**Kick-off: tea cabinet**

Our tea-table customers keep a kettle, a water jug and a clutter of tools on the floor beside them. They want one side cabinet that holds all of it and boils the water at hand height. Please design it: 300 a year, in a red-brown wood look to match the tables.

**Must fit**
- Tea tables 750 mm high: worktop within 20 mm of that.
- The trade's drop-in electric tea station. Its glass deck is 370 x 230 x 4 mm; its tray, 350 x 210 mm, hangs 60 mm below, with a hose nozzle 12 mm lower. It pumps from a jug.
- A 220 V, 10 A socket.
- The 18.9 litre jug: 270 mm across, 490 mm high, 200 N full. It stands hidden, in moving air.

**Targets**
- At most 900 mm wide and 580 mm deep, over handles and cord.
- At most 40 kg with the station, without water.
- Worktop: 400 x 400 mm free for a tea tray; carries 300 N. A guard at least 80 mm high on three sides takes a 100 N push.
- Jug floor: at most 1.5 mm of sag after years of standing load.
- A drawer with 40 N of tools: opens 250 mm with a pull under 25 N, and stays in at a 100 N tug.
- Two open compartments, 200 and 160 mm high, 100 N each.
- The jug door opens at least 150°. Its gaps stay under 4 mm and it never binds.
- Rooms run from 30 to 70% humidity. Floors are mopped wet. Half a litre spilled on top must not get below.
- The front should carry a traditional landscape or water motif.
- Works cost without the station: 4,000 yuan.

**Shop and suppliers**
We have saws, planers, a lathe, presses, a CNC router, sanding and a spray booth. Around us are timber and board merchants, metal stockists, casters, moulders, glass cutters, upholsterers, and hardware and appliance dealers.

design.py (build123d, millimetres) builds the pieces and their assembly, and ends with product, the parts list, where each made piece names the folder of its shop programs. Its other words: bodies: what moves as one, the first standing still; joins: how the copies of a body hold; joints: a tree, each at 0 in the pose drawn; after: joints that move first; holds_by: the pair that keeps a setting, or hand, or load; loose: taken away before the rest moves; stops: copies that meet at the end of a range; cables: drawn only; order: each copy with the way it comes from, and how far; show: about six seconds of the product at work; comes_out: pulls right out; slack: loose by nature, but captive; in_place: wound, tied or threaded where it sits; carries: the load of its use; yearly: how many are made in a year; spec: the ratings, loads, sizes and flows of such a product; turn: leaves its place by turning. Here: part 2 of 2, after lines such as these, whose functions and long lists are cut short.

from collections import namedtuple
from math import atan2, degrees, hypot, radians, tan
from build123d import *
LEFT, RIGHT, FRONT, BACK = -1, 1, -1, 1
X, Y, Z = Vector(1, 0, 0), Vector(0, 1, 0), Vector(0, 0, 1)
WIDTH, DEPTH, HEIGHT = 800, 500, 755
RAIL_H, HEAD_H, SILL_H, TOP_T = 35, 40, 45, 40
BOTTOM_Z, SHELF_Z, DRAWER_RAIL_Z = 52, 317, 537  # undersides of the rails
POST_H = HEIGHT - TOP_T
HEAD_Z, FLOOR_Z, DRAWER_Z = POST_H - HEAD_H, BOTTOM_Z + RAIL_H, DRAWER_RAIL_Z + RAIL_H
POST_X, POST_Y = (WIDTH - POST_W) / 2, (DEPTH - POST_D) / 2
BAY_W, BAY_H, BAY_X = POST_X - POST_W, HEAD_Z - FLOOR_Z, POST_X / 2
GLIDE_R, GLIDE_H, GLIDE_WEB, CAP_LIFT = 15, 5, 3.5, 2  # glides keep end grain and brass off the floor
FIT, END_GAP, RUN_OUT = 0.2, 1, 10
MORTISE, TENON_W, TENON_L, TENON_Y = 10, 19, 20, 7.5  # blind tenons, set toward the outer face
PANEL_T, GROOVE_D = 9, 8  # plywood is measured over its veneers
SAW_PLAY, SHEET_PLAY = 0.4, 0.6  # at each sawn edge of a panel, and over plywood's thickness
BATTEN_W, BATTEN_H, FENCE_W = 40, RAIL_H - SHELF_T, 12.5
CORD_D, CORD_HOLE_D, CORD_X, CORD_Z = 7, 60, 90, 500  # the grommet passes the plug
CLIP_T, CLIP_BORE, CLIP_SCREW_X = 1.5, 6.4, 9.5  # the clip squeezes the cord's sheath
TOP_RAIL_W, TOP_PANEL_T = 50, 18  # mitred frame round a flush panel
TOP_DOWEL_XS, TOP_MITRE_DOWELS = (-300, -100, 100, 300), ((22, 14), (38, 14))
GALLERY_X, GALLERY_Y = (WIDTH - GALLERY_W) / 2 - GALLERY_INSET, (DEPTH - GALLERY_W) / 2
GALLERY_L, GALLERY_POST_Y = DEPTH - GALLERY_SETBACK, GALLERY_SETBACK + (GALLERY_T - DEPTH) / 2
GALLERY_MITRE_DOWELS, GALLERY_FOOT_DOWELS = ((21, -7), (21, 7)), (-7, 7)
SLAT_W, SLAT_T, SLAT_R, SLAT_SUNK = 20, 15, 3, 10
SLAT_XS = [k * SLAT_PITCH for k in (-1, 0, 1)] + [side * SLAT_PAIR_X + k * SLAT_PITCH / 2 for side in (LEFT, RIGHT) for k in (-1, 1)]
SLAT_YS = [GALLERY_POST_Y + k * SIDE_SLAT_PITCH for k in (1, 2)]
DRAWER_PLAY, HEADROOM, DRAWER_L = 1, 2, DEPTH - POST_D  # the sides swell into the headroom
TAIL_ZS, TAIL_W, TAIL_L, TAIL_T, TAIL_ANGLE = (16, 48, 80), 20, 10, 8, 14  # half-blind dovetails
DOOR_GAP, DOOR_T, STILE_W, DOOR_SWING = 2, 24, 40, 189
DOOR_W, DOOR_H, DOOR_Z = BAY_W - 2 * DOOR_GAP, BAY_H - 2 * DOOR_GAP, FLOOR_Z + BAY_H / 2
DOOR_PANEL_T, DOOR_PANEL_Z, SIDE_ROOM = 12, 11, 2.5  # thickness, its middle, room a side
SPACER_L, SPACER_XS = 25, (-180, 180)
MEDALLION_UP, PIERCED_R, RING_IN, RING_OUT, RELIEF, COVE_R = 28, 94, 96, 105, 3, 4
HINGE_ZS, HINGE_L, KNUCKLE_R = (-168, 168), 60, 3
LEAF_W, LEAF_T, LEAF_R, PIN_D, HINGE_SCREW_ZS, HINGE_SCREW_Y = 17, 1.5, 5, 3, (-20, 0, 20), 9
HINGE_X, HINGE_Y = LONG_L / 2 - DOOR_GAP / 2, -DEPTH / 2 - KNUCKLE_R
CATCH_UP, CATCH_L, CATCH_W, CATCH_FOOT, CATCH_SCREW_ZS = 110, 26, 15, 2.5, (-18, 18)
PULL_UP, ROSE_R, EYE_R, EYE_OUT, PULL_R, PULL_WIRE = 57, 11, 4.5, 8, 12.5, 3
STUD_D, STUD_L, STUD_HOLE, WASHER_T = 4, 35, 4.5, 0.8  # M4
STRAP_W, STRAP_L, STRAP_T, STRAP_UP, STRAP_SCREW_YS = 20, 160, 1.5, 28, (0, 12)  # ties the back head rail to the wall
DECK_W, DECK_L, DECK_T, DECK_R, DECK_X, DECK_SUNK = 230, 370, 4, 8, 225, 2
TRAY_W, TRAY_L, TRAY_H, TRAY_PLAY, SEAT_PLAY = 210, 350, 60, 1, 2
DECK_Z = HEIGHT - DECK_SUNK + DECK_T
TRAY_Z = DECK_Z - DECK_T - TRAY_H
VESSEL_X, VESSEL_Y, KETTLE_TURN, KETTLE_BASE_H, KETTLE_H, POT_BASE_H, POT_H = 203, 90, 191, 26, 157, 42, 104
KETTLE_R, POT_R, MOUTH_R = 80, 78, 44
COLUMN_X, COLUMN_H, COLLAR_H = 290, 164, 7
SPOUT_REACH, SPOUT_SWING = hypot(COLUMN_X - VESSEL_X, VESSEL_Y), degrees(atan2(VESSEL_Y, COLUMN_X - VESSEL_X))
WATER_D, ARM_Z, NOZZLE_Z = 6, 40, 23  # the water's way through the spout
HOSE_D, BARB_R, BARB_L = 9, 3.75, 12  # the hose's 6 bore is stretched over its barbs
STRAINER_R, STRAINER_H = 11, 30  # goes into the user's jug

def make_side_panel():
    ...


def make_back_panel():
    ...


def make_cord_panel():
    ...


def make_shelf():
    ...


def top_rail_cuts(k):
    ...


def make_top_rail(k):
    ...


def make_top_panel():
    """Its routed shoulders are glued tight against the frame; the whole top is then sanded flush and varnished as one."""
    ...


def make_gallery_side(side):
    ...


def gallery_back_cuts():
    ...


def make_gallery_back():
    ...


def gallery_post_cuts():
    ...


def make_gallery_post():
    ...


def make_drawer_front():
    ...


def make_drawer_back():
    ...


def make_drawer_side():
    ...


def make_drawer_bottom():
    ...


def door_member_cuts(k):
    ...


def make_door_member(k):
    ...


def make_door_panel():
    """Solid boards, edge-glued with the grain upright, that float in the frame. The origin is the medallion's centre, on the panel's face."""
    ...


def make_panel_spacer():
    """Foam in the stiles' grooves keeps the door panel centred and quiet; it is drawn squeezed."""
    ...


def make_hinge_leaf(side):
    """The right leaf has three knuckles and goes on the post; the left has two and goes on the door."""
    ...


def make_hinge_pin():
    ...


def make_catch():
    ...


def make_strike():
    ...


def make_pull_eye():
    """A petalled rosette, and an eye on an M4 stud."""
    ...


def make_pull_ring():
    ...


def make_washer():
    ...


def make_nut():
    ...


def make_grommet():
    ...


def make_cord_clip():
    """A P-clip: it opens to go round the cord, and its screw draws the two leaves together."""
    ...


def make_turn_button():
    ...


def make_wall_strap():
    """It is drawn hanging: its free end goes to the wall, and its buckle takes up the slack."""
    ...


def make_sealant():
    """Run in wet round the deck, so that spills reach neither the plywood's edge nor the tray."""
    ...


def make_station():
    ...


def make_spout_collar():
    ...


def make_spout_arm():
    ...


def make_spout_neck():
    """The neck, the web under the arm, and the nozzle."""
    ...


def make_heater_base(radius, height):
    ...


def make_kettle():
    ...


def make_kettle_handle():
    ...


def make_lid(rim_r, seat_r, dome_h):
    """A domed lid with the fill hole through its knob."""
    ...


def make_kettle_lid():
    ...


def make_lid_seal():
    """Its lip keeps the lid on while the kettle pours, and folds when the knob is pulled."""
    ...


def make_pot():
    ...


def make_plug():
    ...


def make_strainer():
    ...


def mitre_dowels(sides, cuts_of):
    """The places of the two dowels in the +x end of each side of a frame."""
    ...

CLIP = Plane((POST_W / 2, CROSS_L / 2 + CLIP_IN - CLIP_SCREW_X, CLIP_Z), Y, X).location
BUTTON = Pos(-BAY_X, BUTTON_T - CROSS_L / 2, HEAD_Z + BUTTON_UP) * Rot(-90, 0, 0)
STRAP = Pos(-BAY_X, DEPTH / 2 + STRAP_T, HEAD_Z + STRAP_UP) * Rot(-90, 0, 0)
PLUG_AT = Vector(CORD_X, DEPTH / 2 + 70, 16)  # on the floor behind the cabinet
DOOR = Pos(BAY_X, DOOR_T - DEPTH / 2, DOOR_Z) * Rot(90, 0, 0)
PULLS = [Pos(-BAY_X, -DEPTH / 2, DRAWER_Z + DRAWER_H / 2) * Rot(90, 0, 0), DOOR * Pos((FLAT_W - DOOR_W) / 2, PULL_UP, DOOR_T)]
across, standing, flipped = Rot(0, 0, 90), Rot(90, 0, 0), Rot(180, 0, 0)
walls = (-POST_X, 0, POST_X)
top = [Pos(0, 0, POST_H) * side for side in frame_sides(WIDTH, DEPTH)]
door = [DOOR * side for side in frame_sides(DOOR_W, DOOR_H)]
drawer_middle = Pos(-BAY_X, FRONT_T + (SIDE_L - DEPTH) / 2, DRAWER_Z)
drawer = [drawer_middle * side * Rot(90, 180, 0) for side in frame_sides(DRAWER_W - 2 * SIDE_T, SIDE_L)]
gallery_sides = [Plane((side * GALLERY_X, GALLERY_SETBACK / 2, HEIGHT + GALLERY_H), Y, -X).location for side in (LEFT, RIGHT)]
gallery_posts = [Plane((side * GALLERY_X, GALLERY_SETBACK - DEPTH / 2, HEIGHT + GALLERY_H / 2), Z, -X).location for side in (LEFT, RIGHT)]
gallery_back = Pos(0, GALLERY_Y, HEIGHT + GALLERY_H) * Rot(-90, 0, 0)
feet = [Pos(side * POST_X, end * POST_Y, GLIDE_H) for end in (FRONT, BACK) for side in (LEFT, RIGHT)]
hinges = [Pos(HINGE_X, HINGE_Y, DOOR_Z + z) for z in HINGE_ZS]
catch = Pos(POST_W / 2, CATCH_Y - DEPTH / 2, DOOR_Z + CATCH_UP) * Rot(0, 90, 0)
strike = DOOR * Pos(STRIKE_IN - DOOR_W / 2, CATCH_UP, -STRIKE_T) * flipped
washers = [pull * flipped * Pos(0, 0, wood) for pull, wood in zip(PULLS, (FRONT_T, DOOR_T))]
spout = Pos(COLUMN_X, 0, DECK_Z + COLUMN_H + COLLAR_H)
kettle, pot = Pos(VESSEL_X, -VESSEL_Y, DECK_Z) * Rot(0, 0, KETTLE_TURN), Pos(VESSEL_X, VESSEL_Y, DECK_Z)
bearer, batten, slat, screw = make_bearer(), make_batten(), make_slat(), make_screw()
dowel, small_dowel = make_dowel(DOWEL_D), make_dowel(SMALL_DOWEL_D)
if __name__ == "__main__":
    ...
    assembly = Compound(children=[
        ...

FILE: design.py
        *[Pos(x, 0, BOTTOM_Z + SILL_H - GROOVE_D + SAW_PLAY) * across * standing * make_side_panel() for x in walls],  # Side panel
        Pos(-BAY_X, POST_Y + TENON_Y, FLOOR_Z - GROOVE_D + SAW_PLAY) * standing * make_back_panel(),  # Back panel-1
        Pos(BAY_X, POST_Y + TENON_Y, FLOOR_Z - GROOVE_D + SAW_PLAY) * standing * make_cord_panel(),  # Cord panel-1

        *[Pos(x, 0, z + BATTEN_H) * make_shelf() for x, z in ((-BAY_X, BOTTOM_Z), (BAY_X, BOTTOM_Z), (-BAY_X, SHELF_Z))],  # Shelf
        top[0] * make_top_rail(0),  # Top front rail-1
        top[1] * make_top_rail(1),  # Top right rail-1
        top[2] * make_top_rail(2),  # Top back rail-1
        top[3] * make_top_rail(3),  # Top left rail-1
        Pos(0, 0, HEIGHT - TOP_PANEL_T) * make_top_panel(),  # Top panel-1
        *[place * dowel for place in mitre_dowels(top, top_rail_cuts)],  # Dowel
        *[Pos(x, end * POST_Y, POST_H) * dowel for end in (FRONT, BACK) for x in TOP_DOWEL_XS],  # Dowel
        door[0] * make_door_member(0),  # Lower door rail-1
        door[1] * make_door_member(1),  # Hinge stile-1
        door[2] * make_door_member(2),  # Upper door rail-1
        door[3] * make_door_member(3),  # Pull stile-1
        DOOR * Pos(0, MEDALLION_UP, DOOR_PANEL_Z + DOOR_PANEL_T / 2) * make_door_panel(),  # Door panel-1
        *[door[k] * Pos(x, STILE_W - GROOVE_D + SIDE_ROOM / 2, DOOR_PANEL_Z) * make_panel_spacer() for k in (1, 3) for x in SPACER_XS],  # Panel spacer
        *[place * small_dowel for place in mitre_dowels(door, door_member_cuts)],  # Small dowel
        gallery_sides[0] * make_gallery_side(LEFT),  # Gallery left rail-1
        gallery_sides[1] * make_gallery_side(RIGHT),  # Gallery right rail-1
        gallery_back * make_gallery_back(),  # Gallery back rail-1
        *[place * make_gallery_post() for place in gallery_posts],  # Gallery post
        *[place * small_dowel for place in mitre_dowels(gallery_posts, lambda k: gallery_post_cuts())],  # Small dowel
        *[Pos(side * GALLERY_X, GALLERY_POST_Y + dy, HEIGHT) * small_dowel for side in (LEFT, RIGHT) for dy in GALLERY_FOOT_DOWELS],  # Small dowel
        *[gallery_back * Plane(hole.at, z_dir=hole.way).location * small_dowel for hole in gallery_back_cuts()[-4:]],  # Small dowel
        *[Pos(side * GALLERY_X, y, HEIGHT - SLAT_SUNK) * across * slat for side in (LEFT, RIGHT) for y in SLAT_YS],  # Slat
        *[Pos(x, GALLERY_Y, HEIGHT - SLAT_SUNK) * slat for x in SLAT_XS],  # Slat
        drawer[0] * make_drawer_front(),  # Drawer front-1
        drawer[2] * make_drawer_back(),  # Drawer back-1
        *[place * make_drawer_side() for place in (drawer[3], drawer[1])],  # Drawer side
        drawer_middle * Pos(0, 0, TAIL_ZS[0]) * make_drawer_bottom(),  # Drawer bottom-1
        *[place * make_hinge_leaf(RIGHT) for place in hinges],  # Post leaf
        *[place * make_hinge_leaf(LEFT) for place in hinges],  # Door leaf
        *[place * make_hinge_pin() for place in hinges],  # Hinge pin
        *[place * Pos(side * DOOR_GAP / 2, KNUCKLE_R + HINGE_SCREW_Y, z) * Rot(0, -90 * side, 0) * screw for side in (RIGHT, LEFT) for place in hinges for z in HINGE_SCREW_ZS],  # Screw
        catch * make_catch(),  # Magnetic catch-1
        *[catch * Pos(x, 0, CATCH_FOOT) * screw for x in CATCH_SCREW_ZS],  # Screw
        strike * make_strike(),  # Strike-1
        strike * screw,  # Screw-15
        *[place * make_pull_eye() for place in PULLS],  # Pull eye
        *[place * Pos(0, -PULL_R, EYE_OUT) * make_pull_ring() for place in PULLS],  # Pull ring
        *[place * make_washer() for place in washers],  # Washer
        *[place * Pos(0, 0, WASHER_T) * make_nut() for place in washers],  # Nut
        Pos(DECK_X, 0, DECK_Z) * make_station(),  # Station-1
        spout * Pos(0, 0, -COLLAR_H) * make_spout_collar(),  # Spout collar-1
        spout * make_spout_neck(),  # Spout neck-1
        spout * make_spout_arm(),  # Spout arm-1
        kettle * make_heater_base(KETTLE_R - 1, KETTLE_BASE_H),  # Kettle base-1
        kettle * make_kettle(),  # Kettle-1
        kettle * make_kettle_handle(),  # Kettle handle-1
        kettle * Pos(0, 0, KETTLE_H) * make_kettle_lid(),  # Kettle lid-1
        kettle * Pos(0, 0, KETTLE_H) * make_lid_seal(),  # Lid seal-1
        pot * make_heater_base(POT_R - 1, POT_BASE_H),  # Pot base-1
        pot * make_pot(),  # Pot-1
        pot * Pos(0, 0, POT_H) * make_lid(88, 83.8, 15),  # Pot lid-1
        Pos(DECK_X, 0, HEIGHT) * make_sealant(),  # Sealant-1
        Pos(CORD_X, POST_Y + TENON_Y + PANEL_T / 2, CORD_Z) * Rot(-90, 0, 0) * make_grommet(),  # Grommet-1
        CLIP * make_cord_clip(),  # Cord clip-1
        CLIP * Pos(CLIP_SCREW_X, 0, 2 * CLIP_T + FIT) * screw,  # Screw-16
        BUTTON * make_turn_button(),  # Turn button-1
        BUTTON * screw,  # Screw-17
        *[foot * flipped * Pos(0, 0, GLIDE_WEB) * screw for foot in feet],  # Screw
        STRAP * make_wall_strap(),  # Wall strap-1
        *[STRAP * Pos(0, y, 0) * screw for y in STRAP_SCREW_YS],  # Screw
        Pos(PLUG_AT) * make_plug(),  # Plug-1
        Pos(BAY_X, 0, FLOOR_Z) * make_strainer(),  # Strainer-1
    ])


def copies(name, first, last):
    return [f"{name}-{n}" for n in range(first, last + 1)]


def glued(these, those):
    return [[a, b, "glue"] for a in these for b in those]


def put(what, way, travel=40):
    return {"put": [what] if isinstance(what, str) else what, "from": way, "travel": travel}


def mitre_joins(members, dowel):
    corners = [(members[k], members[(k + 1) % 4], copies(dowel, 2 * k + 1, 2 * k + 2)) for k in range(4)]
    return [join for a, b, dowels in corners for join in glued([a], [b]) + glued(dowels, [a, b])]


def mitre_steps(name, members, dowel, up, in_first=(), in_second=()):
    """A mitred frame is glued as two halves, which close along the diagonal."""
    a, b = (up + X).normalized(), (up - X).normalized()
    return [{"put": [members[0]]}, put(copies(dowel, 1, 2), a), put(members[1], a), put(copies(dowel, 3, 4) + copies(dowel, 7, 8), b),
            *[put(copy, b) for copy in in_first],
            {"group": name, "steps": [{"put": [members[2]]}, put(copies(dowel, 5, 6), -a), put(members[3], -a), *[put(copy, -b) for copy in in_second]]},
            put("@" + name, b)]


def frame_joins(end):
    long_rails, short_rails = [f"{end} bottom rail-1", f"{end} head rail-1"], [f"{end} shelf rail-1", f"{end} drawer rail-1"]
    return [*glued([f"{end} left post-1"], long_rails + short_rails + ["Lower cross rail-1", "Upper cross rail-1"]),
            *glued([f"{end} right post-1"], long_rails + ["Lower cross rail-3", "Upper cross rail-3"]),
            *glued([f"{end} upright-1"], long_rails + short_rails),
            *glued([f"{end} bottom rail-1"], ["Lower cross rail-2", "Batten-1", "Batten-2", "Shelf-1", "Shelf-2"]),
            *glued([f"{end} head rail-1"], ["Upper cross rail-2", "Kicker-1", "Kicker-2", f"Top {end.lower()} rail-1"]),
            *glued([f"{end} shelf rail-1"], ["Bearer-1", "Bearer-2", "Shelf-3"]),
            *glued([f"{end} drawer rail-1"], ["Runner-1", "Runner-2"])]


def frame_steps(name, member, between, way, panels=()):
    """A flat frame is glued and clamped square by itself, and has set before it joins the carcass."""
    steps = [{"put": [f"Back {name} {member}-1"]}, *[put(copy, -Y) for copy in between], *panels, put(f"Front {name} {member}-1", -Y)]
    return [{"group": f"{name} frame", "steps": steps}, put(f"@{name} frame", way, BAY_W + 2 * TENON_L)]


def pull_steps(n):
    return [put([f"Pull eye-{n}", f"Pull ring-{n}"], -Y), put(f"Washer-{n}", Y), put(f"Nut-{n}", Y)]


def made(material, *names, folder=None):
    return {name: {"folder": folder or name.lower().replace(" ", "_"), "material": material, "finish": "waxed " * (name in WAXED) + WOOD} for name in names}


def bought(what, material, finish, grams):
    return {"bought": what, "material": material, "finish": finish, "grams": grams}


WOOD = "cherry"
WAXED = ["Runner", "Kicker", "Drawer side", "Front drawer rail"]  # the faces on which the drawer runs
STATION = "drop-in tea station 370 x 230, 220 V 2150 W, earthed and fused, with pump and motor-driven spout"
KETTLE = "cordless kettle 1.2 L, 220 V 1350 W, with thermostat and thermal fuse"
POT = "cordless sterilising pot, 220 V 800 W, with thermostat and thermal fuse"
PULL, HINGE = "brass ring pull 28 with rosette and M4 x 35 stud", "loose-pin butt hinge 60 x 40"
POSTS = ["Front left post", "Front right post", "Back left post", "Back right post"]

TOP_FRAME = ["Top front rail-1", "Top right rail-1", "Top back rail-1", "Top left rail-1"]
DOOR_FRAME = ["Lower door rail-1", "Hinge stile-1", "Upper door rail-1", "Pull stile-1"]
SPOUT_PARTS, KETTLE_PARTS = ["Spout collar-1", "Spout neck-1", "Spout arm-1"], ["Kettle base-1", "Kettle-1", "Kettle handle-1"]
LID, LID_PARTS = "push-in lid with silicone lip, sold with the kettle", ["Kettle lid-1", "Lid seal-1"]

product = {
    "name": "Tea cabinet",
    "yearly": 300,
    "pieces": {
        **made(WOOD, *POSTS, "Lower cross rail", "Upper cross rail", "Door panel", *[copy[:-2] for copy in TOP_FRAME + DOOR_FRAME]),
        **made(WOOD, *[f"{end} {member}" for end in ("Front", "Back") for member in ("upright", "bottom rail", "head rail", "shelf rail", "drawer rail")]),
        **made(WOOD, "Gallery left rail", "Gallery right rail", "Gallery back rail", "Gallery post", "Slat", "Drawer front", "Drawer back", "Drawer side"),
        **made(WOOD, "Bearer", "Runner", folder="bearer"),
        **made(WOOD, "Batten", "Kicker", folder="batten"),
        **made("plywood", "Side panel", "Back panel", "Cord panel", "Shelf", "Top panel", "Drawer bottom"),  # bought faced with cherry veneer
        "Foot cap": {"folder": "foot_cap", "material": "brass C260", "finish": "brass"},
        "Glide": bought("screw-on furniture glide 30 x 5", "PA6", "black plastic", 4),
        "Turn button": bought("screw-on turn button 34 x 14", "PA6", "brown plastic", 2),
        "Wall strap": bought("buckled nylon furniture strap 20 wide, with wall screw and plug", "PA6", "black plastic", 15),
        "Dowel": bought("beech dowel 8 x 30", "beech", "beech", 1),
        "Small dowel": bought("beech dowel 6 x 30", "beech", "beech", 0.6),
        "Panel spacer": bought("self-adhesive foam door-panel spacer 25 x 12 x 4", "foam", "black rubber", 0.2),
        "Screw": {"bought": "WOOD 3x16"},
        "Washer": {"bought": "ISO7089 M4"},
        "Nut": {"bought": "ISO10511 M4"},
        "Post leaf": bought(HINGE + ", three-knuckle leaf", "brass", "#4a3018 paint", 18),  # the hinges are patinated
        "Door leaf": bought(HINGE + ", two-knuckle leaf", "brass", "#4a3018 paint", 16),
        "Hinge pin": bought(HINGE + ", pin", "brass", "#4a3018 paint", 4),
        "Magnetic catch": bought("magnetic cabinet catch 46 x 15, 15 N", "ABS", "brown plastic", 12),
        "Strike": bought("strike plate for a magnetic catch", "steel", "zinc steel", 4),
        "Pull eye": {**bought(PULL, "brass", "brass", 12), "threads": [{"male": True, "d": STUD_D, "pitch": 0.7, "from": [0, 0, -10], "to": [0, 0, -STUD_L]}]},
        "Pull ring": bought(PULL, "brass", "brass", 5),
        "Sealant": bought("neutral-cure silicone sealant", "sealant", "black rubber", 5),
        "Grommet": bought("desk cable grommet 60", "ABS", "brown plastic", 6),
        "Cord clip": bought("nylon P-clip 6.4", "PA6", "black plastic", 1),
        "Station": bought(STATION, "glass", "black plastic", 1900),  # a glass deck on a flame-retardant plastic tray
        "Spout collar": bought(STATION, "zinc", "chrome", 20),
        "Spout neck": bought(STATION, "PP", "black plastic", 30),
        "Spout arm": bought(STATION, "zinc", "chrome", 60),  # a silicone hose lines the waterway of station and spout

        "Kettle base": bought(KETTLE, "bakelite", "black plastic", 220),
        "Kettle": bought(KETTLE, "stainless steel 304", "chrome", 330),  # kettle, pot and lids are mirror-polished
        "Kettle handle": bought(KETTLE, "bakelite", "black plastic", 40),
        "Kettle lid": bought(LID, "stainless steel 304", "chrome", 50),
        "Lid seal": bought(LID, "silicone", "white silicone", 2),
        "Pot base": bought(POT, "bakelite", "black plastic", 220),
        "Pot": bought(POT, "stainless steel 304", "chrome", 240),
        "Pot lid": bought("lid sold with the pot", "stainless steel 304", "chrome", 120),
        "Plug": bought("moulded three-pin plug GB 1002, 250 V 10 A", "PVC", "black plastic", 40),
        "Strainer": bought("weighted suction strainer for 6 mm hose", "stainless steel 304", "stainless steel", 20),  # gripped by the hose on its barb
    },
    "bodies": {
        "carcass": ["Front left post-1"],
        "drawer": ["Drawer front-1", "Drawer back-1", "Drawer side-1", "Drawer side-2", "Drawer bottom-1", "Pull eye-1", "Washer-1", "Nut-1"],
        "door": [*DOOR_FRAME, "Door panel-1", *copies("Small dowel", 1, 8), "Door leaf-1", "Door leaf-2", *copies("Screw", 7, 12),
                 *copies("Panel spacer", 1, 4), "Strike-1", "Screw-15", "Pull eye-2", "Washer-2", "Nut-2"],
        "turn button": ["Turn button-1"],
        "drawer ring": ["Pull ring-1"],
        "door ring": ["Pull ring-2"],
        "spout": SPOUT_PARTS,
        "kettle": KETTLE_PARTS,
        "kettle lid": LID_PARTS,
        "pot": ["Pot base-1", "Pot-1"],
        "pot lid": ["Pot lid-1"],
    },
    "joins": [
        *frame_joins("Front"), *frame_joins("Back"), *glued(["Shelf-3"], ["Bearer-1", "Bearer-2"]),
        *[[f"Foot cap-{n}", f"{post}-1", "glue"] for n, post in enumerate(POSTS, 1)],
        *mitre_joins(TOP_FRAME, "Dowel"), *glued(["Top panel-1"], TOP_FRAME),
        *glued(copies("Dowel", 9, 12), ["Front head rail-1", "Top front rail-1"]), ["Top left rail-1", "Upper cross rail-1", "glue"],
        *glued(copies("Dowel", 13, 16), ["Back head rail-1", "Top back rail-1"]), ["Top right rail-1", "Upper cross rail-3", "glue"],
        *glued(["Gallery left rail-1"], ["Gallery back rail-1", "Gallery post-1", *copies("Small dowel", 9, 10), *copies("Slat", 1, 2)]),
        *glued(["Gallery right rail-1"], ["Gallery back rail-1", "Gallery post-2", *copies("Small dowel", 11, 12), *copies("Slat", 3, 4)]),
        *glued(copies("Small dowel", 17, 18), ["Gallery back rail-1", "Gallery left rail-1"]),
        *glued(copies("Small dowel", 19, 20), ["Gallery back rail-1", "Gallery right rail-1"]),
        *glued(["Top left rail-1"], copies("Small dowel", 13, 14) + copies("Slat", 1, 2)),
        *glued(["Top right rail-1"], copies("Small dowel", 15, 16) + copies("Slat", 3, 4)),
        *glued(["Gallery post-1"], copies("Small dowel", 9, 10) + copies("Small dowel", 13, 14)),
        *glued(["Gallery post-2"], copies("Small dowel", 11, 12) + copies("Small dowel", 15, 16)),
        *glued(copies("Slat", 5, 11), ["Top back rail-1", "Gallery back rail-1"]),
        *glued(["Drawer front-1", "Drawer back-1"], ["Drawer side-1", "Drawer side-2"]),
        *mitre_joins(DOOR_FRAME, "Small dowel"),
        *glued(copies("Panel spacer", 1, 2), ["Hinge stile-1"]), *glued(copies("Panel spacer", 3, 4), ["Pull stile-1"]),
        *[[f"Hinge pin-{n}", f"Post leaf-{n}", "rests"] for n in (1, 2)],  # a loose pin hangs by its head
        ["Station-1", "Top panel-1", "rests"], *glued(["Sealant-1"], ["Station-1", "Top panel-1"]), ["Grommet-1", "Cord panel-1", "glue"],
    ],
    "joints": [
        {"name": "drawer", "type": "slide", "on": "carcass", "moves": "drawer", "at": [-BAY_X, 0, DRAWER_Z], "axis": -Y, "range": [0, DRAWER_L], "comes_out": True,
         "after": {"turn button": 90}},  # with the button hanging down, the drawer's back stops against it at 389
        {"name": "turn button", "type": "hinge", "on": "carcass", "moves": "turn button", "at": BUTTON.position, "axis": Y,
         "holds_by": ["Screw-17", "Turn button-1"]},
        {"name": "door", "type": "hinge", "on": "carcass", "moves": "door", "at": [HINGE_X, HINGE_Y, DOOR_Z], "axis": Z, "range": [0, DOOR_SWING],
         "holds_by": ["Magnetic catch-1", "Strike-1"]},
        *[{"name": f"{body} ring", "type": "hinge", "on": body, "moves": f"{body} ring", "at": pull.position - Y * EYE_OUT, "axis": -X, "slack": True}
          for body, pull in zip(("drawer", "door"), PULLS)],
        {"name": "spout", "type": "hinge", "on": "carcass", "moves": "spout", "at": [COLUMN_X, 0, DECK_Z + COLUMN_H], "axis": Z, "range": [-SPOUT_SWING, SPOUT_SWING],
         "holds_by": ["Station-1", "Spout collar-1"]},  # the station's gear motor turns and holds it, and parks it between the vessels after each fill
        {"name": "kettle", "type": "slide", "on": "carcass", "moves": "kettle", "at": [VESSEL_X, -VESSEL_Y, DECK_Z], "axis": (2 * Z - Y).normalized(),
         "range": [0, 280], "loose": True},  # a hand lifts vessels and lids any way that clears the spout
        {"name": "kettle lid", "type": "slide", "on": "kettle", "moves": "kettle lid", "at": [VESSEL_X, -VESSEL_Y, DECK_Z + KETTLE_H], "axis": Z,
         "range": [0, 100], "comes_out": True, "holds_by": ["Lid seal-1", "Kettle-1"]},
        *[{"name": body, "type": "slide", "on": seat, "moves": body, "at": [VESSEL_X, VESSEL_Y, z], "axis": (3 * Z + Y - X).normalized(),
           "range": [0, 280], "loose": True} for body, seat, z in (("pot", "carcass", DECK_Z), ("pot lid", "pot", DECK_Z + POT_H))],
    ],
    "stops": [
        {"joint": "drawer", "at": 0, "between": ["Drawer back-1", "Back drawer rail-1"]},
        {"joint": "door", "at": 0, "between": ["Strike-1", "Magnetic catch-1"]},
        {"joint": "door", "at": DOOR_SWING, "between": ["Hinge stile-1", "Front right post-1"]},
        {"joint": "kettle", "at": 0, "between": ["Kettle base-1", "Station-1"]},
        {"joint": "kettle lid", "at": 0, "between": ["Kettle lid-1", "Kettle-1"]},
    ],
    "cables": [
        {"d": CORD_D, "finish": "black rubber",  # three cores, earthed and gripped inside the station
         "through": [["carcass", [DECK_X - TRAY_W / 2 + 20, TRAY_L / 2 - 20, TRAY_Z], -Z],
                     *[["carcass", (CLIP * Pos(0, y, CLIP_T + CLIP_BORE / 2)).position, -Z] for y in (8, -8)],
                     ["carcass", [CORD_X, POST_Y + TENON_Y, CORD_Z], (Y - Z).normalized()],
                     ["carcass", [CORD_X, DEPTH / 2 + CORD_D, CORD_Z - 80], -Z], ["carcass", [CORD_X, DEPTH / 2 + CORD_D, BOTTOM_Z], -Z], ["carcass", PLUG_AT - Y * 12, Y]]},
        {"d": HOSE_D, "finish": "white silicone",  # a hollow hose, with slack for changing the jug
         "through": [["carcass", [BAY_X, 0, TRAY_Z], -Z], ["carcass", [BAY_X, 0, FLOOR_Z + STRAINER_H - BARB_L], -Z]]},
    ],
    "order": [
        *frame_steps("bottom", "rail", ["Lower cross rail-2", *copies("Batten", 1, 2)], Z, [put(copies("Shelf", 1, 2), Z)]),
        put(["Front upright-1", "Back upright-1"], Z), put("Side panel-2", Z, HEIGHT),
        *frame_steps("head", "rail", ["Upper cross rail-2", *copies("Kicker", 1, 2)], Z),
        put("Back panel-1", -X, 400), put("Cord panel-1", X, 400),
        *frame_steps("shelf", "rail", copies("Bearer", 1, 2), -X, [put("Shelf-3", Z)]),
        *frame_steps("drawer", "rail", copies("Runner", 1, 2), -X),
        *frame_steps("left", "post", ["Lower cross rail-1", "Upper cross rail-1"], -X, [put("Side panel-1", -Y, DEPTH)]),
        *frame_steps("right", "post", ["Lower cross rail-3", "Upper cross rail-3"], X, [put("Side panel-3", -Y, DEPTH)]),
        put(copies("Foot cap", 1, 4), -Z), put(copies("Glide", 1, 4), -Z), put(copies("Screw", 18, 21), -Z),
        {"group": "drawer", "steps": [{"put": ["Drawer front-1"]}, *pull_steps(1), put("Drawer side-1", -X), put("Drawer back-1", X),
                                      put("Drawer bottom-1", X, 400), put("Drawer side-2", X)]},
        put("@drawer", -Y, DEPTH), put("Turn button-1", Z, 60), put("Screw-17", Y),
        put(copies("Dowel", 9, 16), Z),
        {"group": "top", "steps": mitre_steps("half top", TOP_FRAME, "Dowel", Y, ["Top panel-1"])}, put("@top", Z),
        put(copies("Slat", 1, 11) + copies("Small dowel", 13, 16), Z),
        {"group": "gallery", "steps": [{"put": ["Gallery back rail-1"]},
                                       put(copies("Small dowel", 17, 18), -(X + Y).normalized()), put("Gallery left rail-1", -(X + Y).normalized()),
                                       put(copies("Small dowel", 19, 20), (X - Y).normalized()), put("Gallery right rail-1", (X - Y).normalized()),
                                       put(copies("Small dowel", 9, 12), -(Y + Z).normalized()), put(copies("Gallery post", 1, 2), -(Y + Z).normalized())]},
        put("@gallery", Z),
        put(copies("Post leaf", 1, 2), -X), put(copies("Screw", 1, 6), -X), put("Magnetic catch-1", X), put(copies("Screw", 13, 14), X),
        put("Grommet-1", Y), put("Wall strap-1", Y), put(copies("Screw", 22, 23), Y),
        put(["Station-1", *SPOUT_PARTS], Z, 100), {"put": ["Sealant-1"], "in_place": "poured"},
        {"put": ["Pot base-1", "Pot-1"], "path": [[0, 0, 12], [-300, 0, 0], [0, 0, 250]]},
        {"put": KETTLE_PARTS, "path": [[0, 0, 12], [0, -300, 0]]},
        put(LID_PARTS, Z), put("Pot lid-1", (3 * Z + Y - X).normalized(), 160),
        put("Plug-1", Y),  # it comes on the station's cord and is passed out through the grommet
        put("Cord clip-1", X), put("Screw-16", X), put("Strainer-1", -Y, DEPTH),
        {"group": "door", "steps": [*mitre_steps("half door", DOOR_FRAME, "Small dowel", Z, [copies("Panel spacer", 1, 2), "Door panel-1"], [copies("Panel spacer", 3, 4)]),
                                    *pull_steps(2), put(copies("Door leaf", 1, 2), X), put(copies("Screw", 7, 12), X), put("Strike-1", Y), put("Screw-15", Y)]},
        {**put("@door", -Y), "turn": {"at": [HINGE_X, HINGE_Y, DOOR_Z], "axis": Z, "angle": 90}}, put(copies("Hinge pin", 1, 2), Z, 70),
    ],
    "show": [
        {"move": {"drawer ring": 60, "door ring": 60, "spout": SPOUT_SWING}, "seconds": 0.8},
        {"move": {"drawer": 250, "door": 105}, "seconds": 1.6},
        {"move": {"spout": -SPOUT_SWING}, "seconds": 0.8},
        {"move": {"kettle": 120}, "seconds": 0.7},
        {"move": {"drawer": 0, "door": 0, "kettle": 0}, "seconds": 1.6},
        {"move": {"drawer ring": 0, "door ring": 0, "spout": 0}, "seconds": 0.6},
    ],
    "carries": [{"on": ["Shelf-2"], "newtons": 200}, {"on": ["Shelf-1"], "newtons": 100}, {"on": ["Shelf-3"], "newtons": 100},
                {"on": ["Top panel-1"], "newtons": 300}, {"on": ["Drawer bottom-1"], "newtons": 40}],
    "spec": {"size": [WIDTH, None, None], "volts": 220, "watts": 2150,
             "flows": [{"of": "water", "bar": 0.1, "in": [BAY_X, 0, TRAY_Z + 2 * WATER_D], "bore": WATER_D,  # through station and spout; with the hose, the pump lifts 860
                        "out": [COLUMN_X - SPOUT_REACH, 0, DECK_Z + COLUMN_H + COLLAR_H + NOZZLE_Z + 2 * WATER_D]}]},
}
